Morning! We need a precision balance with a draft shield for food and pharma labs, people who weigh powders all day with both hands full. It has to read to 1 mg with up to 550 g of vessel and sample on it. They use vessels up to 120 mm across and 220 mm tall, plus standard 127.76 x 85.48 mm plates. They load from the left, the right or above, so the shield should open at a touch within 3 s. Someone will still shove it open by hand: that should take no more than 15 N and do no harm. The same goes for a 50 N palm on the weighing surface, and a hand resting on the front edge of the controls (20 N) mustn't tip it. Nobody wants to level it or handle a test weight, so it does both itself, on benches up to 8 mm per metre out of true, in rooms from 10 to 35 °C.

Space is tight. With everything shut, keep it within 260 mm wide, 450 deep and 420 high, and within 550 deep when open, without using any more width or height. One person carries it, so 6.5 kg at most. Spills happen: whatever the sample can land on must lift out without tools and take water and 70% ethanol, and liquid mustn't get at the works. The rear needs our usual connections: the 15 V adapter (5.5 x 2.1 mm plug), USB-A, USB-B and 9-pin serial.

Plan on 3,000 a year. We're a lab-instrument workshop, strong on fine machining and bench assembly. Assembly is by hand, with hand tools, a small press and a soldering iron, and our sheet-metal brake can't bend tighter than an inside radius of one sheet thickness.

---

## What 1 mg in 620 g asks

I size the range at 620 g, to leave room above the 550 g asked. That is 6.1 N on the pan, read in 620,000 steps. The other load cases:

- A vessel 35 mm off centre both ways, at full load.
- A 50 N palm on the pan.
- A hand shoving a door, or resting on the display's front edge with 20 N.

## Choosing the layout

| Choice | Taken | Rejected | Why it loses |
|---|---|---|---|
| Weighing | coil and magnet behind a 12:1 lever | strain-gauge beam | creep of even 0.02% is 124 mg at full load |
| | | coil directly under the pan | 12 times the force means 144 times the heat in the same coil |
| Doors | three panes sliding rearward | hinged side doors | a 161 mm pane swinging out each side needs over 500 mm of width |
| | | side panes that rise | a 260 mm pane lifted clear passes 600 mm, against 420 |
| Hand on a driven door | slipping pinion | pinion fixed to the shaft | every shove goes through the gearbox |
| Levelling | two driven front feet, one fixed rear foot | three driven feet | two feet already correct both tilts |

The display slopes at 13° in front of the chamber, the main and cell boards lie in the base, and the door motors sit inside the rear wall.

## The weigh cell

Receiver, guides, link, lever and frame are one aluminium block, so no bolted joint can creep between receiver and lever. The lever arms are 5 and 60 mm, and 6.1 N becomes 0.51 N at the coil. The lever's own weight, with the coil and a small brass counterweight, balances the pan and about half the range, so the coil pushes one way when empty and the other when full.

The guides lie 42 mm apart. A full load 35 mm behind the pan's axis acts 66 mm behind the link: 6.1 × 66 / 42 = 9.6 N in each pair, upper and lower. Its webs are 0.12 mm thick and about 12 mm wide in all, so they see 7 MPa. The 35 mm sideways loads the same webs further, by an amount still to be worked out.

A slit vane on the lever passes between a lamp and a split photodiode. Vane and block are both aluminium and expand alike. A thermistor in the magnet pot lets the reading follow the magnet's temperature.

## A palm on the pan

The pan's support sits on a pin held up by a preloaded spring. Its 0.8 mm wire, 6.6 mm mean diameter and 5 coils give about 2.5 N/mm; pressed 4.5 mm, that is 11 N. Pan and support weigh under 3 N together, so a 6.1 N load doesn't move the pin. Under more it sinks 1.5 mm, until four bumpers land on the shield plate, and by then a centred push has put about 15 N into the cell. A set screw 0.15 mm under the receiver comes too late to back this up: the lever meets its own stop after 0.3 × 5 / 80 = 0.02 mm. Nor is it needed there: even if all 50 N reach the cell, the link's thinnest webs see 50 / (4 × 0.08) = 156 MPa, and 7075-T6 yields near 500. A palm off centre also strains the guides, which the screw can't relieve; the palm test must show that they hold.

## Doors that yield to a hand

Each door has a rack and a 22-tooth pinion of module 0.8, pitch diameter 17.6 mm. At 100 rpm that is 92 mm/s, or 1.6 s for 150 mm.

A wave washer presses the pinion between a shim and a clip with 30 N. At a friction of 0.2 it slips at 0.2 × 30 × (4.7 + 4.4) = 55 N mm, or 6.2 N at the rack. The motor needs only 2.1 × 8.8 = 18 N mm to move the door, so the clutch holds when the motor drives.

A pin in each rail stops the rack both ways, so the glass isn't the end stop; a rubber buffer on the front pane only cushions the top door. Pressing a sprung catch lets the door slide out for cleaning.

## Levelling and checking itself

The front feet have M6 spindles with 2.5 mm of travel each way. The thread's lead angle is about 3.4°, well under the friction angle, so it holds unpowered. A bubble sensor closes the loop.

For the span check, a cam lowers a 200 g stainless weight onto the receiver. When parked it hangs 2 mm above its seat.

## Spills

The opening to the cell has a collar that stands 3.2 mm above the shield plate, under the roof of the pan support. Pan, support and plate lift out. The pinion pockets in the housing are closed cups.

## Materials and processes at 3,000 a year

| Piece | Material | Process | What it asks of the shape |
|---|---|---|---|
| Chassis, display shell, pan support | aluminium A380 | die casting, then machining | draft, cored bosses |
| Housing, stand | PBT-GF30 | injection moulding | 2.5 mm walls, leaning edges where the mould halves shut |
| Rear wall cover | PC-ABS | injection moulding | 2 mm walls, draft |
| Flexure block | aluminium 7075-T6 | milling, then spark and wire erosion | webs of 0.08 and 0.12 mm that no cutter leaves standing |
| Magnet pot, pole plate | free-cutting steel | turning, nickel plating | recesses that centre the magnet |
| Pan | stainless 316 | laser cutting, then drawing | edge radius of three thicknesses |
| Shield plate | stainless 316 | laser and brake | inside bends of one thickness |
| Rear wall plate, brackets | stainless 304 | laser and brake | 1.5 mm sheet, the same bend rule |
| Rails, door carriers, top arm | aluminium 6063-T6 | extrusion, drilling | one section end to end |
| Racks, pinions, cradle | acetal | injection moulding | backlash, draft |
| Clutch hubs | brass C360 | turning, broaching | a flat for the torque |
| Panes | soda-lime glass, 3 mm | cutting, edge polishing | plain outlines, bonded; only the top pane is drilled |

Bought in: gear motors, 7 inch touch screen, photodiode, lamp, sensors, switches, screws, pins and clips. The rear wall also has eight slots, taped from behind, and a capped rectangular opening.

## Order of assembly

1. Fit feet, levelling drives and calibration drive to the chassis.
2. Build the cell complete on the bench, then screw it in from below.
3. Add the calibration weight, level sensor, main board and cell cover.
4. Build the display on its stand and screw both to the chassis.
5. Build the rear wall with its drives, screw it and the side rails to the housing, close the housing onto the chassis, and screw on the wall's cover.
6. Bond in the front pane; lay in plate, support and pan.
7. Slide the three doors in from behind; level, calibrate, test.

## Check against the brief

- **550 g, 1 mg:** the range is 620 g. Reading to 1 mg is to be tested. Tilt costs an estimated 2 mg per milliradian, so the result leans on the level sensor.
- **Vessels:** met from the sides and from above. The pan is 140 mm square, a side opens 147.8 mm, and the lowest point over the pan, the top rail, is 243.5 mm up, against vessels of 220 mm. That rail starts 45 mm behind the pan's axis and leaves 126 mm in front of it, so a 120 mm vessel can come down there, about 18 mm ahead of the axis. A 127.76 x 85.48 mm plate passes a side either way round, and the top with its long edge across. Reaching 20 mm further forward, the rail would leave 106 mm, and a 120 mm vessel would have to come in from a side. The price is a shorter hold on the shut top door: 56.5 mm of rack bears, and its 0.3 mm of play lets the door's front sink about 0.8 mm, of the 1.5 mm above the front pane. Whether the door lies level enough has to be tested.
- **Opening in 3 s:** 1.6 s at the motor's free speed; to be tested under load. For the touch, two side keys are wired to the main board; the software that opens the doors from them isn't shown.
- **15 N by hand:** about 7 to 9 N, highest when fully open, where only 39 mm of rack still bears. A stiff clutch stack adds about 2 N. Met by calculation. The clutch spares the gearbox, but whether catch and stop pin survive a hard shove is to be tested.
- **50 N palm:** to be tested. Near the pan's edge the pin may bind in its sleeve, and the cell then takes more than 15 N.
- **20 N on the display edge:** to be tested. That edge is 159 mm ahead of the front feet, so the centre of mass must lie at least 55 mm behind them.
- **Levelling 8 mm/m:** met; 2.5 mm of travel corrects 10.7 mm/m in the worst direction.
- **Span check without handling a weight:** built in; accuracy to be tested.
- **10 to 35 °C:** to be tested; the design is specified for 5 to 40 °C.
- **Size:** met; 235 wide, 394 deep and 363 high, or about 366 with the front feet run out, against 260, 450 and 420. Open, the racks reach 104 mm behind the base: 497 mm deep, against 550, and no wider or higher.
- **Mass:** specified as 5.9 kg, against 6.5 allowed; the first complete balance has to be weighed to confirm it.
- **Spills and cleaning:** partly missed. Pan, support and plate lift out by hand, the plate tipped to pass the side opening, and pan and plate are stainless 316. The support's paint and the clear polycarbonate strips have yet to be tried in 70% ethanol. But the front pane, the rear wall, and the side rails, which lie bare when a door is open, are wiped in place. The pane must lift out of a slot that holds it upright and drains outward; in the present slot, without its glue, it could lean 9 mm at the top. The wall needs a loose liner over a flush cap, as the cap now stands 5 mm proud and the pan is only 6 mm from the wall. How the liner hangs has to be worked out too, since the top pane slides 1 mm above the wall; whether the side rails may stay fixed is a question for the buyer. Keeping liquid out is to be tested; the collar is low, and nothing is sealed there.
- **Connections:** met; the rear plate has an opening for each of the four.
- **Assembly and bends:** met; screws, press fits, clips, glue and solder, and no inside bend under one thickness.

The weak spot in production is the flexure block. At an estimated 7 hours of wire erosion each, 3,000 blocks take 21,000 hours, which is three machines running nearly round the clock. Whether the workshop has that capacity, or can buy it in, must be settled before release; until then 3,000 a year stays open.

## Front pane and rear wall

The model below still has the bonded front pane and the bare rear wall. Both miss the brief and hold up its release.

design.py (build123d, millimetres) builds the pieces and their assembly, and ends with product, the parts list, where each made piece names the folder of its shop programs. Its other words: bodies: what moves as one, the first standing still; joins: how the copies of a body hold; joints: a tree, each at 0 in the pose drawn; stops: copies that meet at the end of a range; couples: gears, screws, belts and cables; followers: pushed along until they touch; springs: their two ends; order: each copy with the way it comes from, and how far; show: about six seconds of the product at work; bends: pressed aside as the other moves; limbs: a latch, tab or flap that bends as part of its piece; carries: the load of its use; yearly: how many are made in a year; spec: the ratings, loads, sizes and flows of such a product; harnesses: wires and cables with their ends, holds and runs, cut to length. Part 1 of 4:

FILE: design.py
"""Precision balance, 620 g x 1 mg, with a motorised draft shield. The pan's axis is x = y = 0."""
from functools import cache
from math import acos, atan, cos, degrees, pi, radians, sin, sqrt, tan
from typing import NamedTuple

from build123d import *


UP, DOWN, REAR = (0, 0, 1), (0, 0, -1), (0, 1, 0)
CUT, KEEP = Mode.SUBTRACT, Mode.INTERSECT
PITCH = {2: 0.4, 2.5: 0.45, 3: 0.5, 4: 0.7, 6: 1}
CAST_R = 0.6  # floor corners of die castings
EDGE_R = 1.2  # the edges of housing and stand; their inside corners take the same, half a wall
SHUT = 3  # the edges of a moulding's openings lean so far, as the mould's halves shut on each other there
PRESS = 0.02  # holes for pressed dowels are reamed so much under size
SHEET = 1.5  # brackets and wall plate; every bend has an inner radius of one thickness


def pair(x, *rest):
    return [(x, *rest), (-x, *rest)]


def level(places, z):
    return [(*p[:2], z) for p in places]


# N20 gear motor and 6 x 6 key switch, as sold
MOTOR_W, MOTOR_H, GEARBOX_L, CAN_L, MOTOR_L, MOTOR_SCREWS = 12, 10, 9, 15, 27, pair(4.5, 0)
SHAFT_D, SHAFT_FLAT, SHAFT_L, SHAFT_BOSS_H = 3, 2.5, 10, 0.8
SWITCH_W, SWITCH_H, SWITCH_BODY_H, SWITCH_BUTTON_D, SWITCH_SPAN = 6, 5, 3.5, 3.5, 9

# Base
BASE_W, BASE_REAR, BASE_R, SEAM_Y, SEAM, SKIRT_Z, WALL = 234, 148, 10, -101, 0.4, 11, 2.5
CROWN = [(-105, 40.5), (10, 52.5), (150, 59.5)]  # the arc of the base's top
SHOULDER_Y, NOSE_W, NOSE_Y = -119, 194, -195  # the stand
LAP_FRONT, LAP_REAR, LAP_GAP, LAP_T, SEAL_Y = -104.5, -94.8, 1.5, 1.6, -98  # the stand reaches under the housing, with a foam seal between
PLINTH_W, PLINTH_FRONT, PLINTH_REAR, LIP_REAR = 204, -88.5, 117, -79.5
LEDGE_Z, DECK_Z, LIP_Z = 61.9, 78, 80
DIMPLES = pair(109, 139)
COLLAR_D, COLLAR_Z, CABLE_HOLE, CABLE_D = 18, 82, (0, 96), 17
FLOOR_Z, RIM_Z, RIM_INSET = 8, 15, WALL + 0.6  # underside and rim of the chassis
TOWERS = [*pair(107, -50, 32), *pair(107, 125, 44)]  # carry the housing
STAND_TOWERS = [*pair(80, -135, 22.5), *pair(80, -175, 13.5)]
PILOT, CORE_DRAFT = 2.25, 0.55  # cored holes for thread-forming screws 2.9
REAR_FOOT, FOOT_SEAT, PORT_SCREWS, PORT_BOSS_Z = (0, 122), 2.2, pair(48, 132), 14.5
PORT_W, PORT_Y, PORT_TOP = 128, 146, 36
PORTS = [(-38, 31.6, 13), (0, 12.8, 11.6), (21, 15.2, 8), (52, 9.8, 11.6)]  # x, width, height: D-sub 9, USB-B, USB-A, DC 5.5 x 2.1
PCB, MAIN_Z, MAIN_W, MAIN_FRONT, MAIN_REAR = 1.6, 18, 150, 82, 145
MAIN_SCREWS = [*pair(69, 88), (-62, 139), (-14, 139), (38, 139)]
DSUB_LOCKS = [(PORTS[0][0] + x, MAIN_REAR - 4.94) for x, _ in pair(12.5, 0)]  # board locks of the D-sub 9
TIE_MOUNTS = [(-66, -50), (-66, 10), (-66, 62), (66, -50), (66, 10), (66, 62), (-48, -108), (-48, -10), (-48, 45), (48, -104)]

# Gears and levelling
MODULE, TEETH, GEAR_W, HUB_D, HUB_L, HUB_GRIP, BACKLASH = 0.8, 22, 6, 6, 4.3, 0.04, 0.14
GEAR_R = MODULE * TEETH / 2
GEAR_AT = SHAFT_L - GEAR_W  # from a motor's face to its gear
# A door's pinion slips on its hub at about 55 N mm, 6 N at the door, so that a hand can't harm the gearbox
CLUTCH_D, CLUTCH_WEB, CLUTCH_SHIM, CLUTCH_WAVE, CLUTCH_GROOVE, CLUTCH_CLIP = 12, (1.7, 4.2), 0.3, 0.7, 5, 0.7
FLANGE_Z = CLUTCH_WEB[1] + CLUTCH_SHIM + CLUTCH_WAVE
CLUTCH_HUB = [(HUB_D / 2, 0), (HUB_D / 2, FLANGE_Z), (CLUTCH_D / 2, FLANGE_Z), (CLUTCH_D / 2, FLANGE_Z + 1), (HUB_D / 2, FLANGE_Z + 1), (HUB_D / 2, GEAR_W + HUB_L)]
FEET, FOOT_D, FOOT_H = pair(104, -87), 27, 5.5
FOOT_BOSS_Z = 19
LEVEL_TRAVEL = FLOOR_Z - FOOT_H
SPINDLE_GEAR_Z = FOOT_BOSS_Z + LEVEL_TRAVEL
CLIP_Z, CLIP_GROOVE, CLIP_W = SPINDLE_GEAR_Z + GEAR_W + HUB_L, 2.3, 0.7  # groove for DIN 6799 2.3
PIVOT_D, PIVOT_Z, BULB_D, BULB_Z, SPINDLE_NECK, SPINDLE_COLLAR = 3, 1.6, 6, (2, 3.2), 4.6, (9, 4.5)  # the foot snaps over the bulb and stays still on the pivot
SPINDLE = [(PIVOT_D / 2, PIVOT_Z), (PIVOT_D / 2, BULB_Z[0]), *[(BULB_D / 2, z) for z in BULB_Z], (SPINDLE_NECK / 2, BULB_Z[1]), (SPINDLE_NECK / 2, SPINDLE_COLLAR[1]),
           (SPINDLE_COLLAR[0] / 2, SPINDLE_COLLAR[1]), (SPINDLE_COLLAR[0] / 2, FOOT_H), (2.4, FOOT_H), (2.4, FOOT_H + 2), (3, FOOT_H + 2.6), (3, SPINDLE_GEAR_Z - 0.6),
           (2.4, SPINDLE_GEAR_Z), (SHAFT_D / 2, SPINDLE_GEAR_Z), (SHAFT_D / 2, CLIP_Z + 1.9), (1.2, CLIP_Z + 2.2)]  # r, z; thread M6 and pivot are greased
VIAL, VIAL_D, VIAL_H, VIAL_EAR = (86, 45, 15), 16, 14, 12  # the level sensor, on the chassis
VIAL_SCREWS = [(VIAL[0], VIAL[1] + y, VIAL[2]) for y, _ in pair(VIAL_EAR, 0)]
PLATE_Z, PLATE_SCREWS = SPINDLE_GEAR_Z + SHAFT_L - SHEET, pair(14.5, 0)
LEVEL_DRIVES = [Pos(x, y, PLATE_Z) * Rot(0, 0, turn) * Pos(0, 2 * GEAR_R) for (x, y), turn in zip(FEET, (45, -45))]
PLATE_BOSSES = [tuple((drive * Pos(*p)).position) for drive in LEVEL_DRIVES for p in PLATE_SCREWS]

# Weigh cell, heights from the block's underside
CELL_Z, CELL_W, CELL_H, CELL_FRONT, CELL_REAR = 16, 52, 48, -50, 76
RECEIVER_Y, COLUMN_Y, WINDOW_W, WINDOW_R = -36, 56, 40, 4.5
WEB, GUIDE_T, GUIDE_Z, GUIDE_Y, SLOT, CROSS_Y = 0.12, 4, (2, 44), (-33.5, 53.5), 3, (7.5, 14.5)  # a cross bar ties each pair of guides
LINK_Y, PIVOT_Y, COIL_Y = -31, -26, 34  # lever 5 : 60
LEVER_WEB, LINK_W, PIVOT_CUT, ROLL_Z = 0.08, 4, 3.5, sum(GUIDE_Z) / 2  # the link is narrow, and has a cross flexure where the receiver rolls
TONGUE_Z, LEVER_Z, LEVER_TOP, LEVER_END, LINK_FOOT = 31, 34, 39, 54, 12
TRAY_Z, TRAY_FLOOR, TRAY_END, TONGUE_TOP, LAND_TOP = 29.5, 33.5, 50.5, 29, 41.5  # the lever's far half is a sunken tray, so that its centre of mass is level with the pivot
HINGE_Z, LEVER_WINDOW, STOPS_Y, STOP_GAP = TONGUE_Z + SLOT / 2, (PIVOT_Y - 2.5, CROSS_Y[0]), 50, 0.3  # the lever's tip swings between two lands
LEVER_SWING = round(degrees(STOP_GAP / (LEVER_END - PIVOT_Y)), 2)
GUIDE_TOP, SEAT_TOP, PASS_TOP, CRANK_Y = GUIDE_Z[1] + GUIDE_T / 2, TRAY_Z - SLOT, TRAY_Z - SLOT / 2, CROSS_Y[0] - 2
# Corner load: each upper guide ends in an arm whose set screw tilts it on its neck, 5 microns for a fifth of a turn
TRIM_NECK, TRIM_TAIL, TRIM_Z, TRIM_SCREWS = 61, 68, 43, pair(23, 72)
BAND = (CELL_W - WINDOW_W) / 2 + WINDOW_R  # what the windows leave at each side
MILLED_SLOTS = [(RECEIVER_Y, COLUMN_Y, GUIDE_T, BAND), (RECEIVER_Y, COLUMN_Y, LEVER_TOP, BAND), (PIVOT_Y + 1, CROSS_Y[0], TONGUE_Z, BAND), (PIVOT_Y + 2, CROSS_Y[0], TONGUE_TOP, BAND),
                (PIVOT_Y - 3.5, PIVOT_Y + 3.5, TONGUE_Z, PIVOT_CUT)]  # y0, y1, floor, depth from each side; the last narrows the pivot
LINK_SLOT = (RECEIVER_Y + 4, LINK_FOOT, LEVER_Z + 0.5, 8)  # narrows the link: y, z0, z1, width
WIRE_SLOTS = [[(RECEIVER_Y, LINK_FOOT), (LINK_Y - SLOT / 2, LINK_FOOT), (LINK_Y - SLOT / 2, LEVER_TOP + SLOT), (RECEIVER_Y, LEVER_TOP + SLOT)],
              [(LINK_Y + SLOT / 2, GUIDE_T + 1), (PIVOT_Y - SLOT / 2, GUIDE_T + 1), (PIVOT_Y - SLOT / 2, LEVER_Z), (LINK_Y + SLOT / 2, LEVER_Z)],
              [(CRANK_Y, LEVER_Z), (CROSS_Y[0], LEVER_Z), (CROSS_Y[0], TRAY_Z), (LEVER_END, TRAY_Z), (LEVER_END, LEVER_TOP), (STOPS_Y - 1, LEVER_TOP), (STOPS_Y - 1, LEVER_TOP + STOP_GAP),
               (LEVER_END + 1, LEVER_TOP + STOP_GAP), (COLUMN_Y, TRAY_FLOOR), (COLUMN_Y, TRAY_Z - STOP_GAP), (STOPS_Y, TRAY_Z - STOP_GAP), (STOPS_Y, SEAT_TOP), (CRANK_Y, SEAT_TOP)],
              *[[(CROSS_Y[0] - 1, z), (CROSS_Y[1] + 1, z), (CROSS_Y[1] + 1, z + SLOT), (CROSS_Y[0] - 1, z + SLOT)] for z in (GUIDE_T, LEVER_TOP)],
              [(TRIM_NECK, LEVER_TOP), (CELL_REAR + 1, LEVER_TOP), (CELL_REAR + 1, TRIM_Z), (TRIM_TAIL, TRIM_Z), (TRIM_TAIL, GUIDE_TOP), (TRIM_NECK, GUIDE_TOP)]]  # free link, lever, cross bars and trim arms
NOTCHES = [(y, z + s * (GUIDE_T + WEB) / 2, GUIDE_T) for y in GUIDE_Y for z in GUIDE_Z for s in (1, -1)] + [
    (y + s * (SLOT + LEVER_WEB) / 2, z, SLOT) for y, z in ((LINK_Y, HINGE_Z), (LINK_Y, LINK_FOOT + 3), (PIVOT_Y, HINGE_Z)) for s in (1, -1)]  # y, z, d
CROSS_NOTCHES, CROSS_END = pair((LINK_W + WEB) / 2, CELL_FRONT, ROLL_Z), LINK_Y + 2.5
TOP_WINDOWS = [(RECEIVER_Y, CROSS_Y[0], LEVER_TOP, CELL_H), (CROSS_Y[1], CELL_REAR + WINDOW_R, LAND_TOP, CELL_H),
               (*LEVER_WINDOW, TONGUE_TOP, LEVER_TOP), (CROSS_Y[1], TRAY_END, TRAY_FLOOR, LAND_TOP)]  # y0, y1, z0, z1; part guides and lever into halves
FOOT_WINDOWS = [(RECEIVER_Y, CROSS_Y[0], 0, GUIDE_T + SLOT), (CROSS_Y[1], COLUMN_Y, 0, GUIDE_T + SLOT)]
POT_D, POT_BORE, POT_H, POT_FLOOR, POT_TOP, POT_SEAT, COIL_PASS = 38, 27.8, 17.5, 5, SEAT_TOP - 3, 38.1, 28.5
MAGNET_D, MAGNET_H, RECESS_D, RECESS, POLE_D, POLE_H = 20, 8, 20.08, 0.5, 22, 5.5  # recesses in pot and pole plate centre the magnet
FORMER_D, FORMER_BORE, FORMER_H, FORMER_TOP, SPIGOT_D, SPIGOT_H, SPIGOT_PLAY, COIL_D, COIL_H = 24.4, 23, 12, 3, 6, 3, 0.03, 27, 6  # the spigot centres the coil
COUNTER_D, COUNTER_BORE, COUNTER_H = 14, 3.2, 3  # the lever balances at half load
VANE_T, VANE_X, VANE_Y, VANE_Z, VANE_ROOM, CAN_D, CAN_H = 0.5, -2, 62, 31, 8, 4.7, 6
VANE_SLOTS = [(TRAY_END - VANE_ROOM, VANE_Y + 7, TRAY_FLOOR), (LEVER_END + 0.5, VANE_Y + 7, VANE_Z - 4)]  # y0, y1, floor
PROBE_D, PROBE_L, PROBE_X, PROBE_Z = 1.6, 20, 2, 2.9  # the thermistor lies in the pot's floor, under the magnet
POT_SCREWS, LEAD_HOLE = [(11.6, -11.6), (-11.6, 11.6)], (0, COIL_Y - COIL_D / 2 + 0.6)
CELL_SCREWS, ARM_SCREWS, CELL_BOARD_SCREWS, SPACER_H = [*pair(18, 70), (0, 61)], pair(5.5, -43), pair(12, 71), 10
CARRIER_SCREWS, CELL_BOARD_FRONT, COVER_SCREWS = pair(12, CELL_FRONT, 27), 14, [*pair(39, -35), *pair(39, 60)]
COVER_W, COVER_FRONT, COVER_REAR, COVER_TOP, ARM_W, ARM_T, ARM_END = 64, -55, 79, 73, 20, 5, 10
ARM_Z, CELL_BOARD_Z = CELL_Z + CELL_H, CELL_Z + LEVER_TOP + SPACER_H
# The load pin stands on a spring of 11 N in its sleeve; under more it sinks until the pan's bumpers land. Heights from the arm's top
PIN_Z, PIN_D, PIN_STEM, PIN_PLAY, PIN_SHOULDER, PIN_END, PIN_CONE, PIN_TAPER, CROSS_Z = ARM_Z + ARM_T, 8, 5, 0.04, -4, -18.5, (2, 16.5), 3, 5
SLEEVE_D, SLEEVE_SEAT, SLEEVE_L, SLEEVE_FLOOR, KEEPER_Z, KEEPER_HOLE = 12, 11, 20.5, -13.5, -16, 4
LOAD_SPRING_D, LOAD_SPRING_WIRE, LOAD_SPRING_L = 7.4, 0.8, PIN_SHOULDER - SLEEVE_FLOOR

# Calibration unit
WEIGHT_Y, WEIGHT_Z, WEIGHT_D, WEIGHT_L, NECK_D, NECK = -66, 54, 20, 92, 16, (18, 34)  # 200 g
WEIGHT_DROP, VEE, SADDLE_X, CARRIER_W = 2, 120, 32, 48
CAM_Z, CAM_D, CAM_THROW, CAM_W = 24.5, 16, 2, 6
CRADLE_Z, CAM_MOTOR_Y = CAM_Z + CAM_D / 2 + CAM_THROW, WEIGHT_Y + CAM_W / 2 - SHAFT_L
GUIDE_PINS, GUIDE_BOSS_Z, BRACKET_SCREWS, BRACKET_Z, FLAG_X = pair(16, WEIGHT_Y), 18, pair(12, -83), 14, 30
SENSOR_SCREW = (FLAG_X, WEIGHT_Y - 9, 17)

# Pan
PAN_W, PAN_Z, PAN_H, PAN_T, PAN_R = 140, 88, 6.5, 0.6, 4
SUPPORT_W, SUPPORT_H, HOOD_D, PLATE_W, PLATE_T = 138.2, 5.4, 30, 191, 0.8
PAN_LIFT, SUPPORT_LIFT, PLATE_LIFT = 5, 13, 5

# Door slide: h across it, w outward from the rack's pitch line
PITCH_X, SLIDE_Z, TOP_SLIDE_Z, TRAVEL, PINION_Y = 96.8, 72.5, 336.3, 150, 97
RAIL_BACK, RAIL_FACE, RAIL_H, STEM_W = -4.8, 7.5, 10.5, 8.2
RAIL = [(5.5, RAIL_BACK, 0.5), (5.5, -0.6), (RAIL_H, -0.6, 0.5), (RAIL_H, RAIL_FACE, 1.5), (5.4, RAIL_FACE, 0.5), (5.4, 3.65), (8.55, 3.65),
        (8.55, 0.85), (3.6, 0.85), (3.6, -1.3)]
RAIL_REAR, TOP_RAIL_FRONT, RAIL_SCREWS, TOP_RAIL_SCREWS, PINION_WINDOW = 115, 45, (-45, 15, 75), (84, 109.7), (7.2, 19.2, 2.1)
RACK_FRONT, RACK_REAR, RACK_H, RACK_W, NOSE_L, NOSE_LEAD = -78, 101.5, 8.4, (1, 3.5), 4, 0.9
TONGUE_ROOT, TONGUE_END, TONGUE_W, BUTTON_Y, BUTTON_TOP, CATCH_BEND = -73, -56.5, (2.3, 3.8), -61, 14.2, 4.5  # the release catch
STOP_Y, STOP_W = TONGUE_END + TRAVEL + 1, 5.5  # the pin that the catch meets when open, and the lug when shut
SIDE_SCREWS, TOP_SCREWS = (-75.5, -40, 0, 40, 80), (-75.5, -40, 20, 60)  # the first lies under the handle

# Draft shield
GLASS, BOND, FRONT_Y, FRONT_W, DOOR_X, DOOR_REAR, DOOR_Z, GLASS_TOP, TOP_Z, TOP_W = 3, 0.2, -85.5, 194, 97.5, 79, 84.8, 346, 347.5, 195
DOOR_FRONT, DOOR_TOP = FRONT_Y + GLASS + 0.8, 344.5  # a shut side pane stands clear of the corner strip
GUIDE_PLAY, HOOK_X, HOOK_Z, HOOK_TOP, HOOK_Y = 0.2, 101.7, 341, TOP_Z - 0.3, (-4, 8)  # hooks on the wall hold the side panes upright, and the top pane level
HOOK = [(88, DOOR_TOP + 0.8), (94.2, DOOR_TOP + 0.8), (94.2, HOOK_Z - 1), (DOOR_X - GUIDE_PLAY, HOOK_Z - 1), (DOOR_X - GUIDE_PLAY, DOOR_TOP + 0.8),
        (DOOR_X + GLASS + GUIDE_PLAY, DOOR_TOP + 0.8), (DOOR_X + GLASS + GUIDE_PLAY, HOOK_Z), (HOOK_X, HOOK_Z), (HOOK_X, HOOK_TOP), (88, HOOK_TOP)]
CARRIER_X, CARRIER_Z, CARRIER_TOP, CARRIER_REAR = 108, 61, 90, 84
CARRIER = [(105, CARRIER_Z), (CARRIER_X, CARRIER_Z, 0.5), (CARRIER_X, CARRIER_TOP, 1.5), (DOOR_X + GLASS + BOND, CARRIER_TOP), (DOOR_X + GLASS + BOND, DOOR_Z),
           (DOOR_X - BOND, DOOR_Z), (DOOR_X - BOND, CARRIER_TOP), (96.3, CARRIER_TOP, 0.5), (96.3, 83.6, 0.5), (102.3, 83.6, 0.5), (102.3, 87.8, 0.5), (105, 87.8, 0.5)]
HANDLE_OUT, HANDLE_T, HANDLE_SCREW_Y = 9, 6.5, -69.5
CORNER_TOP = 340
CORNER = [(97, FRONT_Y), (102, FRONT_Y, 3), (102.4, LIP_REAR, 0.4), (101.4, LIP_REAR, 0.3), (100.8, FRONT_Y + GLASS), (97.2, FRONT_Y + GLASS), (96, LIP_REAR, 0.3),
          (94.8, LIP_REAR, 0.3), (95.5, FRONT_Y + GLASS), (97, FRONT_Y + GLASS)]  # its groove flares to lead the side pane in
EDGE_X, EDGE_T = HOOK_X + 0.4, 1.2
EDGE = [(88.5, TOP_Z + GLASS), (EDGE_X, TOP_Z + GLASS, 3.4), (EDGE_X, CORNER_TOP + 1.5, 0.4), (EDGE_X + EDGE_T, CORNER_TOP + 1.5, 0.4),
        (EDGE_X + EDGE_T, TOP_Z + GLASS + EDGE_T, 3.4 + EDGE_T), (88.5, TOP_Z + GLASS + EDGE_T, 0.4)]
TOP_ARM, BUFFER_T = [(11.2, TOP_SLIDE_Z + STEM_W, 0.5), (11.2, 337.5, 0.5), (13, 337.5, 0.5), (13, TOP_Z, 0.5)], 1.5
KNOB_W, KNOB_T, KNOB_H, KNOB_Y, KNOB_PEGS = 26, 12, 12.5, -76, pair(7, 0)
WALL_W, WALL_Y, WALL_REAR, WALL_TOP, WALL_T, SHEET_W, SHEET_TOP, WALL_NOTCH = 191.4, 76, 115, 346.5, 2, 185.5, 343.5, 14
VENT_X, VENT_Z, VENT_L, VENT_W = (44.2, 48.4), (107, 141.7), 33, 2.2
LID_W, LID_H, LID_T, LID_Z, LID_HOLE = 25, 27, 5, 143, (18, 21)
WALL_SCREWS, WALL_COVER_SCREWS = [*pair(60, 85), *pair(60, 104)], [*pair(70, 88), *pair(70, 334)]
WALL_PEGS, WALL_PEG_D = pair(36, 98), 4
EARTH_STUD, EARTH_SCREW, LUG_T = (22, 104), (49, 54, 18), 0.8  # a wire bonds the wall plate to the chassis
CONTACT_W, CONTACT_T, CONTACT_TIP, CONTACT_RISE = 7, 0.3, 52, 0.5  # a leaf under the first wall screw earths the shield plate
TOP_MOTOR_X, TAB_Z = 10.5, TOP_SLIDE_Z + RAIL_BACK
SPINE_W, SPINE_H, SPINE_Z, TAB_SCREW, CLINCH_HOLE = 31, 3.5, 195, (0, TAB_Z - 11), 4.2  # the cover's spine holds the rail tab's end

# Display, in its own plane: z = 0 is its face
DISPLAY = Pos(0, -179.5, 43.5) * Rot(13, 0, 0)
FACE_W, FACE_D, FACE_R, BEZEL_W, BEZEL_T, TRIM_W, KEY_GAP, KEY_SKIRT = 232, 136, 370, 186.6, 3, 1.5, 0.2, 2.6
SCREEN_W, SCREEN_D, SCREEN_Y, BAND_H, TUB_H, TUB_INSET = 153, 87.5, -1.7, 13, 20, 8
KEY_X, KEY_GUIDE_Y, KEY_T, SEAT_Z = 104, 32, 1.7, -8
KEY_TRAVEL, SWITCH_TRAVEL = 0.6, 0.25  # at the switch, which ends the stroke; the shell backs it up 0.2 further on
KEY_AXIS_X, KEY_AXIS_Z, KEY_ARM_Y, TRUNNION_D, BEARING_Y = 87, -7.5, 41, 3, (42.5, 45)  # each key is hinged under the bezel, so that all its face works
KEY_TURN = round(degrees(KEY_TRAVEL / (KEY_X - KEY_AXIS_X)), 2)
KEY_BOARD_W, KEY_BOARD_D, KEY_BOARD_Z, KEY_BOARD_SCREWS = 219, 38, -10.2, [*pair(86.5, 13), *pair(86.5, -13)]
SHELL_SCREWS, SHELL_CABLE = [*pair(60, 40), *pair(60, 2)], (-32, 38)
KEY_GUIDES = [*pair(KEY_X, KEY_GUIDE_Y), *pair(KEY_X, -KEY_GUIDE_Y)]
SPRING_D, SPRING_WIRE, SPRING_L = 8, 0.4, -SEAT_Z - KEY_T


class Holes(NamedTuple):
    """Machined holes: kind is drill, ream or tap."""
    kind: str
    d: float
    depth: float
    at: list
    along: tuple = DOWN
    blind: bool = False
    sink: float = 0


def bore(groups):
    for h in groups:
        with Locations(*[Plane(p, z_dir=-Vector(h.along)) for p in h.at]):
            top = (Align.CENTER, Align.CENTER, Align.MAX)
            Cylinder(h.d / 2, h.depth, align=top, mode=CUT)
            if h.kind == "tap" and h.blind:
                Cylinder((h.d - PITCH[h.d]) / 2, h.depth + 2 * PITCH[h.d], align=top, mode=CUT)
            if h.sink:
                Cone(h.d / 2, h.sink / 2, (h.sink - h.d) / 2, align=top, mode=CUT)


def outline(points):
    """A polygon in the open sketch; a third number rounds that corner."""
    with BuildLine() as line:
        FilletPolyline(*[p[:2] for p in points], radius=[p[2] if len(p) > 2 else 0 for p in points], close=True)
    return make_face(line.edges())


def both_sides(half):
    return [*half, *[(-p[0], *p[1:]) for p in half[::-1] if p[0]]]


def block(x0, x1, y0, y1, z0, z1, mode=Mode.ADD):
    with Locations(((x0 + x1) / 2, (y0 + y1) / 2, (z0 + z1) / 2)):
        Box(abs(x1 - x0), abs(y1 - y0), abs(z1 - z0), mode=mode)


def layer(sketch, z0, z1, draft=0, mode=Mode.ADD):
    """A sketch drawn from z0 to z1, narrowing by the draft."""
    solid = extrude(sketch, abs(z1 - z0), dir=UP, taper=draft, mode=Mode.PRIVATE)
    add(Pos(0, 0, z0) * (solid if z1 > z0 else solid.mirror(Plane.XY)), mode=mode)


def polygon(points):
    with BuildSketch(mode=Mode.PRIVATE) as drawn:
        outline(points)
    return drawn.sketch


def pad(x0, x1, y0, y1, z0, z1, draft=1, r=0, mode=Mode.ADD):
    layer(polygon([(x0, y0, r), (x1, y0, r), (x1, y1, r), (x0, y1, r)]), z0, z1, draft, mode)


def posts(places, d, z0, z1, draft=0, mode=Mode.ADD):
    """Round bosses or holes, d across at z1 and widening toward z0."""
    for x, y, *_ in places:
        axis, length = Plane((x, y, z0), z_dir=(0, 0, z1 - z0)), abs(z1 - z0)
        add(Solid.make_cone(d / 2 + length * tan(radians(draft)), d / 2, length, axis) if draft else Solid.make_cylinder(d / 2, length, axis), mode=mode)


def floor_at(builder, z):
    """The largest level face at z."""
    return max(builder.faces().filter_by(Plane.XY).filter_by_position(Axis.Z, z - 0.01, z + 0.01), key=lambda f: f.area)


def round_top(builder, r):
    fillet(builder.faces().sort_by(Axis.Z)[-1].edges(), r)


def leaning(y, z, side):
    """A plane through y, z that faces forward (side -1) or rearward (1), and leans back by SHUT."""
    return Plane((0, y, z), z_dir=(0, side, tan(radians(SHUT))))


def profile(points, plane, start, end, mode=Mode.ADD):
    """An outline drawn out along its plane's normal."""
    with BuildSketch(plane.offset(start)) as section:
        outline(points)
    extrude(section.sketch, end - start, dir=plane.z_dir, mode=mode)


def along_y(points, y0, y1, mode=Mode.ADD):
    profile(points, Plane.XZ, -y1, -y0, mode)


def bent(path, t, plane, start, end):
    """Sheet along a middle line with square bends."""
    with BuildSketch(plane.offset(start)) as section:
        with BuildLine():
            FilletPolyline(*path, radius=1.5 * t)
        trace(line_width=t)
    extrude(section.sketch, end - start, dir=plane.z_dir)


def turned(points):
    with BuildPart() as piece:
        with BuildSketch(Plane.XZ):
            outline(points)
        revolve()
    return piece.part


def solid_of(points):
    return turned([(0, points[0][1]), *points, (0, points[-1][1])])


def motor_holes(face, depth=SHEET):
    """The N20 pattern, in a plate on whose face the motor stands."""
    with Locations(face):
        Cylinder(2.2, 2 * depth, mode=CUT)
        with Locations(*MOTOR_SCREWS):
            Cylinder(0.9, 2 * depth, mode=CUT)


def d_section(grip):
    with BuildSketch(mode=Mode.PRIVATE) as hole:
        Circle(SHAFT_D / 2 - grip)
        with Locations((0, SHAFT_FLAT - grip)):
            Rectangle(SHAFT_D, SHAFT_D, mode=CUT)
    return hole.sketch


def d_bore(z0, z1, grip=HUB_GRIP):
    layer(d_section(grip), z0, z1, mode=CUT)


# ---- Base

def footprint(inset):
    side, nose = BASE_W / 2 - inset, NOSE_W / 2 - inset
    return both_sides([(nose, NOSE_Y + inset, 10 - inset), (nose, SHOULDER_Y + inset, 13 + inset), (side, SHOULDER_Y + inset, max(5 - inset, 1.5)),
                       (side, BASE_REAR - inset, BASE_R - inset)])


def skirt(inset):
    layer(polygon(footprint(inset)), SKIRT_Z, LEDGE_Z, 1)


@cache
def housing_body(inset):
    with BuildPart() as body:
        skirt(inset)
        with BuildSketch(Plane.YZ):
            with BuildLine():
                crown = ThreePointArc(*[(y, z - inset) for y, z in CROWN])
                Polyline(crown @ 1, (CROWN[2][0], 0), (CROWN[0][0], 0), crown @ 0)
            make_face()
        extrude(amount=BASE_W, both=True, mode=KEEP)
        fillet([e for e in body.faces().sort_by(Axis.Z)[-1].edges() if e.center().Y > CROWN[0][0] + 1], EDGE_R)
        if not inset:
            pad(-PLINTH_W / 2, PLINTH_W / 2, PLINTH_FRONT, PLINTH_REAR, 30, LIP_Z, r=5)
            foot = [e for e in body.edges(Select.NEW) if e.bounding_box().max.Z < LEDGE_Z]
            fillet(foot, 2)
    return body.part


PINION_CUPS, CUP_D, CUP_Z = pair(PITCH_X - GEAR_R, PINION_Y), 2 * GEAR_R + 3.5, LEDGE_Z + 1.5  # closed below, so that spills drain out along the rail


@cache
def housing_room():
    ledge, deck = PLINTH_W / 2 - WALL, PITCH_X + RAIL_BACK - WALL
    with BuildPart() as room:
        add(housing_body(WALL))
        pad(-ledge, ledge, PLINTH_FRONT + WALL, PLINTH_REAR - WALL, 30, LEDGE_Z - WALL, r=5 - WALL)
        round_top(room, EDGE_R)
        pad(-deck, deck, LIP_REAR - 0.5, WALL_REAR - 1.5, LEDGE_Z - 2 * WALL, DECK_Z - WALL, 0.6, 2)
        posts(PINION_CUPS, CUP_D + 4.4, DECK_Z, CUP_Z - 2.2, 1, CUT)
        round_top(room, EDGE_R)
        for y in RAIL_SCREWS:  # flat seats for their heads
            pad(-deck, deck, y - 3.5, y + 3.5, LEDGE_Z - 2 * WALL, DECK_Z - WALL, 0.6)
    return room.part


def rail_seat():
    """The flat seat of the right rail, with a ledge that drains outward."""
    x, out = PITCH_X + RAIL_BACK, 60
    with BuildPart() as seat:
        along_y([(x, LEDGE_Z), (x + out, LEDGE_Z - out / 60), (x + out, LIP_Z + 1), (x, LIP_Z + 1)], LIP_REAR - 1, BASE_REAR + out)
        profile([(x, LIP_REAR), (x + out, LIP_REAR - out / 60), (x + out, BASE_REAR + out), (x, BASE_REAR + out)], Plane.XY, 0, LIP_Z + 1, KEEP)
        fillet(seat.edges().filter_by(lambda e: e.distance_to((x, LIP_REAR, LEDGE_Z)) < 0.01), EDGE_R)
        bores = [Plane((x + 1, y, SLIDE_Z), z_dir=(-1, 0, 0)) for y in RAIL_SCREWS]
        add([Solid.make_cylinder(1.7, WALL + 2, plane) for plane in bores])
    return seat.part


def port_notch(mode=Mode.ADD):
    pad(-PORT_W / 2 - 1, PORT_W / 2 + 1, BASE_REAR - 6, BASE_REAR + 4, SKIRT_Z, PORT_TOP + 0.5, SHUT, mode=mode)


def housing_mouth(mode=Mode.ADD):
    """The open front: the side walls are eased on the inside, so that their edges lean."""
    half = BASE_W / 2 - WALL + 0.9
    pad(-half, half, SEAM_Y - 1.2, SEAM_Y + 4, SKIRT_Z, CROWN[0][1] - WALL - 1, SHUT, mode=mode)


@cache
def make_housing():
    with BuildPart() as room:
        add(housing_room())
        for x, y, z in TOWERS:
            posts([(x, y)], 6, LEDGE_Z, z, 0.6, CUT)
        for x, _ in pair(SADDLE_X - 2, 0):  # keepers over the calibration weight
            pad(x - 1, x + 1, WEIGHT_Y - 6, WEIGHT_Y + 6, DECK_Z, WEIGHT_Z + NECK_D / 2 + 0.8, 0.6, mode=CUT)
    with BuildPart() as housing:
        add(housing_body(0))
        profile([(SEAM_Y, 0), (SEAM_Y + 0.6, 60), (NOSE_Y, 60), (NOSE_Y, 0)], Plane.YZ, -BASE_W, BASE_W, CUT)
        profile([(LIP_REAR, DECK_Z), (LIP_REAR - 0.1, LIP_Z + 1), (BASE_REAR, LIP_Z + 1), (BASE_REAR, DECK_Z)], Plane.YZ, -BASE_W, BASE_W, CUT)
        add([rail_seat(), mirror(rail_seat(), Plane.YZ, mode=Mode.PRIVATE)], mode=CUT)
        add(room.part, mode=CUT)
        play = BOND + (LIP_Z - LEDGE_Z) * tan(radians(0.55))
        pad(-FRONT_W / 2 - 2 * play, FRONT_W / 2 + 2 * play, FRONT_Y - play, FRONT_Y + GLASS + play, LIP_Z, LEDGE_Z, 0.55, mode=CUT)
        posts([(0, 0)], COLLAR_D + 4, DECK_Z, COLLAR_Z, 2)  # keeps spills out of the cell
        posts([(0, 0)], COLLAR_D, COLLAR_Z, DECK_Z - WALL, 1, CUT)
        posts([CABLE_HOLE], CABLE_D + 3.6, DECK_Z, DECK_Z + 3, 2)
        posts([CABLE_HOLE], CABLE_D, DECK_Z + 3, DECK_Z - WALL, 1, CUT)
        posts(PINION_CUPS, CUP_D, DECK_Z, CUP_Z, 1, CUT)
        posts(WALL_PEGS, WALL_PEG_D - 0.2, DECK_Z, DECK_Z + 2, 1)
        (x, y), half = WALL_SCREWS[0], CONTACT_W / 2 + 0.3
        block(x - half, x + half, WALL_Y, y + half, DECK_Z, DECK_Z - CONTACT_T, CUT)
        block(x - half, x + half, CONTACT_TIP - 1, WALL_Y + SHEET * 2, DECK_Z, DECK_Z - 1, CUT)
        posts(WALL_SCREWS, 3.4, DECK_Z, DECK_Z - WALL, mode=CUT)
        for x, y, z in TOWERS:
            posts([(x, y)], PILOT, z, z + 11.5, CORE_DRAFT, CUT)
        posts(DIMPLES, 3, LEDGE_Z, CROWN[2][1] - 0.7, 3, CUT)
        port_notch(CUT)
        housing_mouth(CUT)
    return housing.part


STAND_TOP, LAP_Z = Plane(DISPLAY).offset(-TUB_H), RIM_Z + 0.5


@cache
def stand_body(inset):
    with BuildPart() as body:
        skirt(inset)
        split(bisect_by=STAND_TOP.offset(-inset), keep=Keep.BOTTOM)
        block(-BASE_W, BASE_W, SEAM_Y + 1, BASE_REAR, 0, LIP_Z, CUT)
        top = max(body.faces(), key=lambda f: f.normal_at().Z)
        fillet([e for e in top.edges() if e.center().Y < SEAM_Y], EDGE_R)
    return body.part


def lap(inset):
    """The housing's shape, so far in, where the stand reaches under it."""
    with BuildPart() as piece:
        profile([(LAP_FRONT + 0.3, LAP_Z), (LAP_REAR + 1, LAP_Z), (LAP_REAR + 1, 45), (LAP_FRONT, 45)], Plane.YZ, -BASE_W, BASE_W)
        split(bisect_by=leaning(LAP_REAR, LAP_Z, 1), keep=Keep.BOTTOM)
        if inset:
            add(housing_body(inset), mode=KEEP)
    return piece.part


@cache
def stand_room():
    with BuildPart() as room:
        add(stand_body(WALL))
        add(lap(0), mode=CUT)
        add(lap(WALL + LAP_GAP + LAP_T))
        half = BASE_W / 2 - WALL + 0.3
        pad(-half, half, LAP_FRONT, LAP_REAR + 1, SKIRT_Z, LAP_Z, SHUT)  # the side walls' edges lean under the lap
    return room.part


@cache
def make_stand():
    under = lambda p: tuple((DISPLAY * Pos(*p, -TUB_H - WALL / 2)).position)
    with BuildPart() as room:
        add(stand_room())
        for x, y, z in STAND_TOWERS:
            posts([(x, y)], 6, CROWN[0][1], z, 0.6, CUT)
    with BuildPart() as stand:
        add(stand_body(0))
        profile([(SEAM_Y - SEAM, 0), (SEAM_Y - SEAM - 0.6, 60), (0, 60), (0, 0)], Plane.YZ, -BASE_W, BASE_W, CUT)
        add(lap(WALL + LAP_GAP))
        add(room.part, mode=CUT)
        for x, y, z in STAND_TOWERS:
            posts([(x, y)], PILOT, z, z + 8, CORE_DRAFT, CUT)
        for p, d in [*[(p, 4.2) for p in SHELL_SCREWS], (SHELL_CABLE, 16)]:
            posts([under(p)], d, under(p)[2] + 4, under(p)[2] - 4, 1, CUT)
    return stand.part


OVERLOAD_STOP, OVERLOAD_GAP = (0, ARM_SCREWS[0][1], CELL_Z - 1), 0.15  # a set screw under the load receiver, run up and backed off
CHASSIS_HOLES = [
    Holes("tap", 6, FOOT_BOSS_Z - FLOOR_Z, level(FEET, FOOT_BOSS_Z)),
    Holes("tap", 3, 6, PLATE_BOSSES, blind=True),
    Holes("tap", 3, MAIN_Z - FLOOR_Z, level(MAIN_SCREWS, MAIN_Z)),
    Holes("tap", 3, CELL_Z - FLOOR_Z, level(COVER_SCREWS, CELL_Z)),
    Holes("tap", 3, BRACKET_Z - FLOOR_Z, level(BRACKET_SCREWS, BRACKET_Z)),
    Holes("tap", 3, PORT_BOSS_Z - FLOOR_Z, level([*PORT_SCREWS, REAR_FOOT], PORT_BOSS_Z)),
    Holes("tap", 3, SENSOR_SCREW[2] - FLOOR_Z, [SENSOR_SCREW]),
    Holes("tap", 3, VIAL[2] - FLOOR_Z, VIAL_SCREWS),
    Holes("tap", 3, EARTH_SCREW[2] - FLOOR_Z, [EARTH_SCREW]),
    Holes("tap", 4, OVERLOAD_STOP[2] - FLOOR_Z, [OVERLOAD_STOP]),
    Holes("ream", 4 - PRESS, GUIDE_BOSS_Z - FLOOR_Z, level(GUIDE_PINS, GUIDE_BOSS_Z)),
    Holes("drill", 4.5, CELL_Z - FLOOR_Z, level(CELL_SCREWS, CELL_Z)),
    Holes("drill", 3.4, WALL, TOWERS + STAND_TOWERS)]


@cache
def chassis_casting():
    with BuildPart() as chassis:
        layer(polygon(footprint(RIM_INSET)), FLOOR_Z, RIM_Z, 2)
        layer(polygon(footprint(RIM_INSET + 1.8)), RIM_Z, SKIRT_Z, 5, CUT)
        fillet(floor_at(chassis, SKIRT_Z).edges(), CAST_R)
        for x, _ in pair(56, 0):  # ribs
            pad(x - 1.5, x + 1.5, -100, MAIN_FRONT - 4, SKIRT_Z, RIM_Z, 5)
        pad(-57, 57, 68.5, 71.5, SKIRT_Z, RIM_Z - 0.5, 5)
        x = COVER_SCREWS[0][0]  # a frame of ribs under the cell cover stiffens the floor and keeps air and liquid out
        for side, _ in pair(x, 0):
            pad(side - 1.5, side + 1.5, COVER_FRONT - 1, COVER_REAR + 1, SKIRT_Z, CELL_Z - 0.3, 5)
        for y in (COVER_FRONT + 0.5, COVER_REAR - 0.5):
            pad(-x - 1.5, x + 1.5, y - 1.5, y + 1.5, SKIRT_Z, CELL_Z - 0.3, 5)
        for h in CHASSIS_HOLES[1:-1]:
            posts(h.at, h.d + 4, SKIRT_Z, h.at[0][2], 2.5)
        posts(FEET, 12.2, SKIRT_Z, FOOT_BOSS_Z, 2.5)
        posts(FEET, 3.8, FOOT_BOSS_Z, FLOOR_Z, 2.5, CUT)
        posts([drive.position for drive in LEVEL_DRIVES], 5, SKIRT_Z, SPINDLE_GEAR_Z - HUB_L - 0.6, 2.5)  # keep the gears on their shafts
        for x, y, z in TOWERS + STAND_TOWERS:
            posts([(x, y)], 10.8, SKIRT_Z, z, 1.7 if z > 30 else 3)
            posts([(x, y)], 6.4, FLOOR_Z, z - WALL, 1.7 if z > 30 else 3, CUT)
        fillet(floor_at(chassis, SKIRT_Z).edges().filter_by(lambda e: e.is_closed), CAST_R)
    return chassis.part


def make_chassis():
    with BuildPart() as chassis:
        add(chassis_casting())
        bore(CHASSIS_HOLES)
    return chassis.part


def make_port_plate():
    with BuildPart() as plate:
        bent([(PORT_SCREWS[0][1] - 6, FLOOR_Z - 0.5), (PORT_Y + 0.5, FLOOR_Z - 0.5), (PORT_Y + 0.5, PORT_TOP)], 1, Plane.YZ, -PORT_W / 2, PORT_W / 2)
        top = PORT_W / 2 - (PORT_TOP - SKIRT_Z) * tan(radians(SHUT))  # tapered like the housing's notch
        along_y(both_sides([(PORT_W / 2, 0), (PORT_W / 2, SKIRT_Z), (top, PORT_TOP)]), 0, BASE_REAR, KEEP)
        block(-9, 9, 0, REAR_FOOT[1] + 9, 0, FLOOR_Z, CUT)
        for x, w, h in PORTS:
            block(x - w / 2, x + w / 2, PORT_Y, BASE_REAR, MAIN_Z + PCB - 0.3, MAIN_Z + PCB + h, CUT)
        posts(PORT_SCREWS, 3.4, 0, FLOOR_Z, mode=CUT)
    return plate.part


def board(half, screws):
    with BuildPart() as bare:
        layer(polygon(both_sides([(*corner, 2) for corner in half])), 0, PCB)
        posts(screws, 3.2, 0, PCB, mode=CUT)
    return bare.part


def make_main_board():
    return board([(MAIN_W / 2, MAIN_FRONT), (MAIN_W / 2, MAIN_REAR)], MAIN_SCREWS + DSUB_LOCKS)


# ---- Gears and levelling

@cache
def toothed_disc():
    base, root, tip = GEAR_R * cos(radians(20)), GEAR_R - 1.25 * MODULE, GEAR_R + MODULE
    involute = lambda r: tan(acos(base / r)) - acos(base / r)
    half = lambda r: (pi * MODULE / 2 - BACKLASH) / (2 * GEAR_R) + involute(GEAR_R) - involute(r)
    flank = [(r * cos(half(r)), r * sin(half(r))) for r in (base, GEAR_R, tip)]
    with BuildPart() as gear:
        with BuildSketch() as tooth:
            with BuildLine():
                ThreePointArc(*flank)
                Polyline((root - 0.3, 0), (root - 0.3, flank[0][1]), flank[0])
                Line(flank[2], (flank[2][0], 0))
                mirror(about=Plane.XZ)
            make_face()
        with BuildSketch() as wheel:
            Circle(root)
            with PolarLocations(0, TEETH):
                add(tooth.sketch)
        extrude(wheel.sketch, GEAR_W)
    return gear.part


def make_gear():
    with BuildPart() as gear:
        add(toothed_disc())
        posts([(0, 0)], 2 * GEAR_R - 6, 0, 2, 3, CUT)
        posts([(0, 0)], 2 * GEAR_R - 6, GEAR_W, GEAR_W - 2, 3, CUT)
        posts([(0, 0)], HUB_D, 2, 0, 1)
        posts([(0, 0)], HUB_D, GEAR_W - 2, GEAR_W + HUB_L, 1)
        d_bore(0, GEAR_W + HUB_L)
    return gear.part


def make_door_pinion():
    with BuildPart() as pinion:
        add(toothed_disc())
        for face, web in zip((0, GEAR_W), CLUTCH_WEB):
            posts([(0, 0)], CLUTCH_D + 0.4, face, web, 2, CUT)
        posts([(0, 0)], HUB_D + 0.15, 0, GEAR_W, mode=CUT)
    return pinion.part


HUB_PLAY = 0.015  # for retaining compound; the flat carries the torque


def make_clutch_hub():
    with BuildPart() as hub:
        add(solid_of(CLUTCH_HUB))
        add(Pos(0, 0, CLUTCH_WEB[0] - CLUTCH_CLIP) * ring(HUB_D + 1, CLUTCH_GROOVE, CLUTCH_CLIP + 0.1), mode=CUT)
        d_bore(0, GEAR_W + HUB_L, -HUB_PLAY)
    return hub.part


def make_spindle():
    with BuildPart() as spindle:
        add(solid_of(SPINDLE))
        block(-2, 2, SHAFT_FLAT - SHAFT_D / 2, 2, SPINDLE_GEAR_Z, SPINDLE[-1][1], CUT)
        add(Pos(0, 0, CLIP_Z) * ring(SHAFT_D + 1, CLIP_GROOVE, CLIP_W), mode=CUT)
    return spindle.part


FOOT_CORE = [(11.4, FOOT_H - 0.2), (11.2, 2.8, 0.6), (6.8, 2.2, 0.6), (6.6, FOOT_H - 0.2)]  # cored out from above


def make_foot():
    top, lip, recess = FOOT_H - 0.2, (BULB_Z[1] + 0.15, SPINDLE_COLLAR[1] - 0.15), SPINDLE_COLLAR[0] / 2 + 0.3
    return turned([(0, 0), (7, 0), (FOOT_D / 2, 1.5, 1.5), (FOOT_D / 2 - 0.2, top, 1.5), *FOOT_CORE, (recess, top), (recess, lip[1]), (SPINDLE_NECK / 2 + 0.5, lip[1]),
                   (SPINDLE_NECK / 2 + 0.2, lip[0]), (BULB_D / 2 + 0.15, lip[0]), (BULB_D / 2 + 0.15, PIVOT_Z), (0, PIVOT_Z)])


def make_motor_plate():
    with BuildPart() as plate:
        pad(-19, 19, -5, 5, 0, SHEET, 0, 3)
        motor_holes(Pos(0, 0, SHEET))
        posts(PLATE_SCREWS, 3.4, 0, SHEET, mode=CUT)
    return plate.part


# ---- Weigh cell

POT_PLACES = [(x, COIL_Y + y) for x, y in POT_SCREWS]

PROBE = (PROBE_X, COIL_Y, POT_TOP - POT_H + PROBE_Z)
BLOCK_TOP_HOLES = [
    Holes("tap", 3, 7, level(ARM_SCREWS, CELL_H), blind=True),
    Holes("tap", 3, 8.5, level(CELL_BOARD_SCREWS, LAND_TOP), blind=True),
    Holes("tap", 3, CELL_H - TRIM_Z, level(TRIM_SCREWS, CELL_H)),
    Holes("drill", 5.5, TRAY_FLOOR - TRAY_Z, level([*POT_PLACES, LEAD_HOLE], TRAY_FLOOR)),
    Holes("drill", 2.9, SEAT_TOP - POT_TOP, level(POT_PLACES, SEAT_TOP))]
BLOCK_FOOT_HOLES = [Holes("tap", 4, 10, level(CELL_SCREWS, 0), UP, True),
                    Holes("ream", SPIGOT_D, TRAY_FLOOR - PASS_TOP, [(0, COIL_Y, PASS_TOP)], UP)]  # in line with the magnet's seat
BLOCK_JIG_HOLES = [Holes("tap", 3, 6, CARRIER_SCREWS, REAR, True), Holes("drill", 9, RECEIVER_Y - CELL_FRONT, [(0, CELL_FRONT, ROLL_Z)], REAR, True),
                   Holes("drill", PROBE_D + 0.6, (CELL_W - POT_D) / 2, [(CELL_W / 2, *PROBE[1:])], (-1, 0, 0)),
                   *[Holes("drill", CAN_D + 0.05, (CELL_W - VANE_ROOM) / 2, [(s * CELL_W / 2, VANE_Y, VANE_Z)], (-s, 0, 0)) for s in (1, -1)]]


@cache
def make_flexure_block():
    """Load receiver, four guides, link, lever, trim arms and fixed frame in one piece."""
    with BuildPart() as cell:
        block(-CELL_W / 2, CELL_W / 2, CELL_FRONT, CELL_REAR, 0, CELL_H)
        for y0, y1, z0, z1 in TOP_WINDOWS + FOOT_WINDOWS:
            pad(-WINDOW_W / 2, WINDOW_W / 2, y0, y1, z0, z1, 0, WINDOW_R, CUT)
        block(-CELL_W, CELL_W, RECEIVER_Y, COLUMN_Y, GUIDE_TOP, CELL_H, CUT)
        for y0, y1, z in VANE_SLOTS:
            with BuildSketch(Plane.XY.offset(z)), Locations((0, (y0 + y1) / 2)):
                SlotOverall(y1 - y0, VANE_ROOM, rotation=90)
            extrude(amount=LAND_TOP - z, mode=CUT)
        posts([(0, COIL_Y)], POT_SEAT, 0, POT_TOP, mode=CUT)
        posts([(0, COIL_Y)], COIL_PASS, 0, PASS_TOP, mode=CUT)
        bore(BLOCK_TOP_HOLES + BLOCK_FOOT_HOLES + BLOCK_JIG_HOLES)
        y, z0, z1, width = LINK_SLOT
        for side in (1, -1):
            with BuildSketch(Plane.YZ.offset(side * LINK_W / 2)), Locations((y, (z0 + z1) / 2)):
                SlotOverall(z1 - z0, width, rotation=90)
            extrude(amount=side * CELL_W, mode=CUT)
            for y0, y1, floor, depth in MILLED_SLOTS:
                with BuildSketch(Plane.YZ.offset(side * CELL_W / 2)), Locations(((y0 + y1) / 2, floor + SLOT / 2)):
                    SlotOverall(y1 - y0, SLOT)
                extrude(amount=-side * depth, mode=CUT)
        bore([Holes("drill", LINK_W, CROSS_END - CELL_FRONT, CROSS_NOTCHES, REAR)])
        with BuildSketch(Plane.YZ):
            for slot in WIRE_SLOTS:
                outline(slot)
            for y, z, d in NOTCHES:
                with Locations((y, z)):
                    Circle(d / 2)
        extrude(amount=CELL_W, both=True, mode=CUT)
    return cell.part


POT_HOLES = [Holes("tap", 2.5, 6, level(POT_SCREWS, POT_H), blind=True), Holes("drill", PROBE_D + 0.05, POT_D / 2 - PROBE_X, [(POT_D / 2, 0, PROBE_Z)], (-1, 0, 0), True)]


def make_magnet_pot():
    with BuildPart() as pot:
        posts([(0, 0)], POT_D, 0, POT_H)
        posts([(0, 0)], POT_BORE, POT_FLOOR, POT_H, mode=CUT)
        posts([(0, 0)], RECESS_D, POT_FLOOR - RECESS, POT_FLOOR, mode=CUT)
        bore(POT_HOLES)
    return pot.part


def ring(d, hole, h):
    with BuildPart() as piece:
        posts([(0, 0)], d, 0, h)
        if hole:
            posts([(0, 0)], hole, 0, h, mode=CUT)
    return piece.part


def make_magnet():
    return ring(MAGNET_D, 0, MAGNET_H)


def make_pole_plate():
    return turned([(0, RECESS), (RECESS_D / 2, RECESS), (RECESS_D / 2, 0), (POLE_D / 2, 0), (POLE_D / 2, POLE_H), (0, POLE_H)])


FORMER_HOLES = [Holes("tap", 3, FORMER_TOP + SPIGOT_H, [(0, 0, FORMER_H + SPIGOT_H)])]


def make_coil_former():
    with BuildPart() as former:
        posts([(0, 0)], FORMER_D, 0, FORMER_H)
        posts([(0, 0)], SPIGOT_D - SPIGOT_PLAY, FORMER_H, FORMER_H + SPIGOT_H)
        posts([(0, 0)], FORMER_BORE, 0, FORMER_H - FORMER_TOP, mode=CUT)
        bore(FORMER_HOLES)
    return former.part


def make_coil():
    return ring(COIL_D, FORMER_D + 0.04, COIL_H)


def make_counterweight():
    return ring(COUNTER_D, COUNTER_BORE, COUNTER_H)


def make_vane():
    half, screw, slit = 7, COIL_Y - VANE_Y, VANE_Z - TRAY_FLOOR
    with BuildPart() as vane:
        bent([(2.5, VANE_T / 2), (VANE_X, VANE_T / 2), (VANE_X, slit - 3)], VANE_T, Plane.XZ, -3, 3)
        neck = VANE_X + 1.5 * VANE_T + 0.5
        layer(polygon([(-half, screw - half, 2), (half, screw - half, 2), (half, screw + half, 2), (2.5, screw + 2 * half), (2.5, 0), (neck, 0), (neck, screw + 2 * half),
                       (-half, screw + half, 2)]), 0, VANE_T)
        block(VANE_X - 1, VANE_X + 1, -1.5, 1.5, slit - 0.3, slit + 0.3, CUT)
        posts([(0, screw)], COUNTER_BORE, 0, VANE_T, mode=CUT)
    return vane.part


ARM_HOLES = [Holes("drill", 3.4, ARM_T, level(ARM_SCREWS, ARM_T)), Holes("ream", SLEEVE_SEAT, ARM_T, [(0, 0, ARM_T)])]


def make_load_arm():
    with BuildPart() as arm:
        block(-ARM_W / 2, ARM_W / 2, CELL_FRONT, ARM_END, 0, ARM_T)
        bore(ARM_HOLES)
    return arm.part


SLEEVE = [(SLEEVE_SEAT / 2 - 0.3, 0), (SLEEVE_SEAT / 2 + PRESS, -0.5), (SLEEVE_SEAT / 2 + PRESS, -ARM_T), (SLEEVE_D / 2, -ARM_T), (SLEEVE_D / 2, -SLEEVE_L)]
SLEEVE_HOLES = [Holes("drill", KEEPER_HOLE, SLEEVE_D, [(-SLEEVE_D / 2, 0, KEEPER_Z + 1 - KEEPER_HOLE / 2)], (1, 0, 0))]  # its crown centres the keeper pin, and squares the pan


def make_load_sleeve():
    with BuildPart() as sleeve:
        add(solid_of(SLEEVE))
        posts([(0, 0)], PIN_D, 0, SLEEVE_FLOOR, mode=CUT)
        posts([(0, 0)], PIN_STEM, 0, -SLEEVE_L, mode=CUT)
        bore(SLEEVE_HOLES)
    return sleeve.part


def cone_radius(z):
    return (PIN_D - PIN_PLAY) / 2 - (z - PIN_CONE[0]) * tan(radians(PIN_TAPER))


LOAD_PIN = [(PIN_STEM / 2 - 0.3, PIN_END), *[((PIN_STEM - PIN_PLAY) / 2, z) for z in (PIN_END + 0.3, PIN_SHOULDER)], ((PIN_D - PIN_PLAY) / 2, PIN_SHOULDER),
            *[(cone_radius(z), z) for z in PIN_CONE]]
PIN_HOLES = [Holes("ream", 2 - PRESS, d, [(-d / 2, 0, z)], (1, 0, 0)) for d, z in ((PIN_D, CROSS_Z), (PIN_STEM, KEEPER_Z))]


def make_load_pin():
    with BuildPart() as pin:
        add(solid_of(LOAD_PIN))
        bore(PIN_HOLES)
    return pin.part


def make_load_spring():
    return ring(LOAD_SPRING_D, LOAD_SPRING_D - 2 * LOAD_SPRING_WIRE, LOAD_SPRING_L)


def make_cell_board():
    x, y = TRIM_SCREWS[0][0] - 5, TRIM_SCREWS[0][1] - 5  # clear of the trim screws
    return board([(CELL_W / 2, CELL_BOARD_FRONT), (CELL_W / 2, y), (x, y), (x, CELL_REAR)], CELL_BOARD_SCREWS)
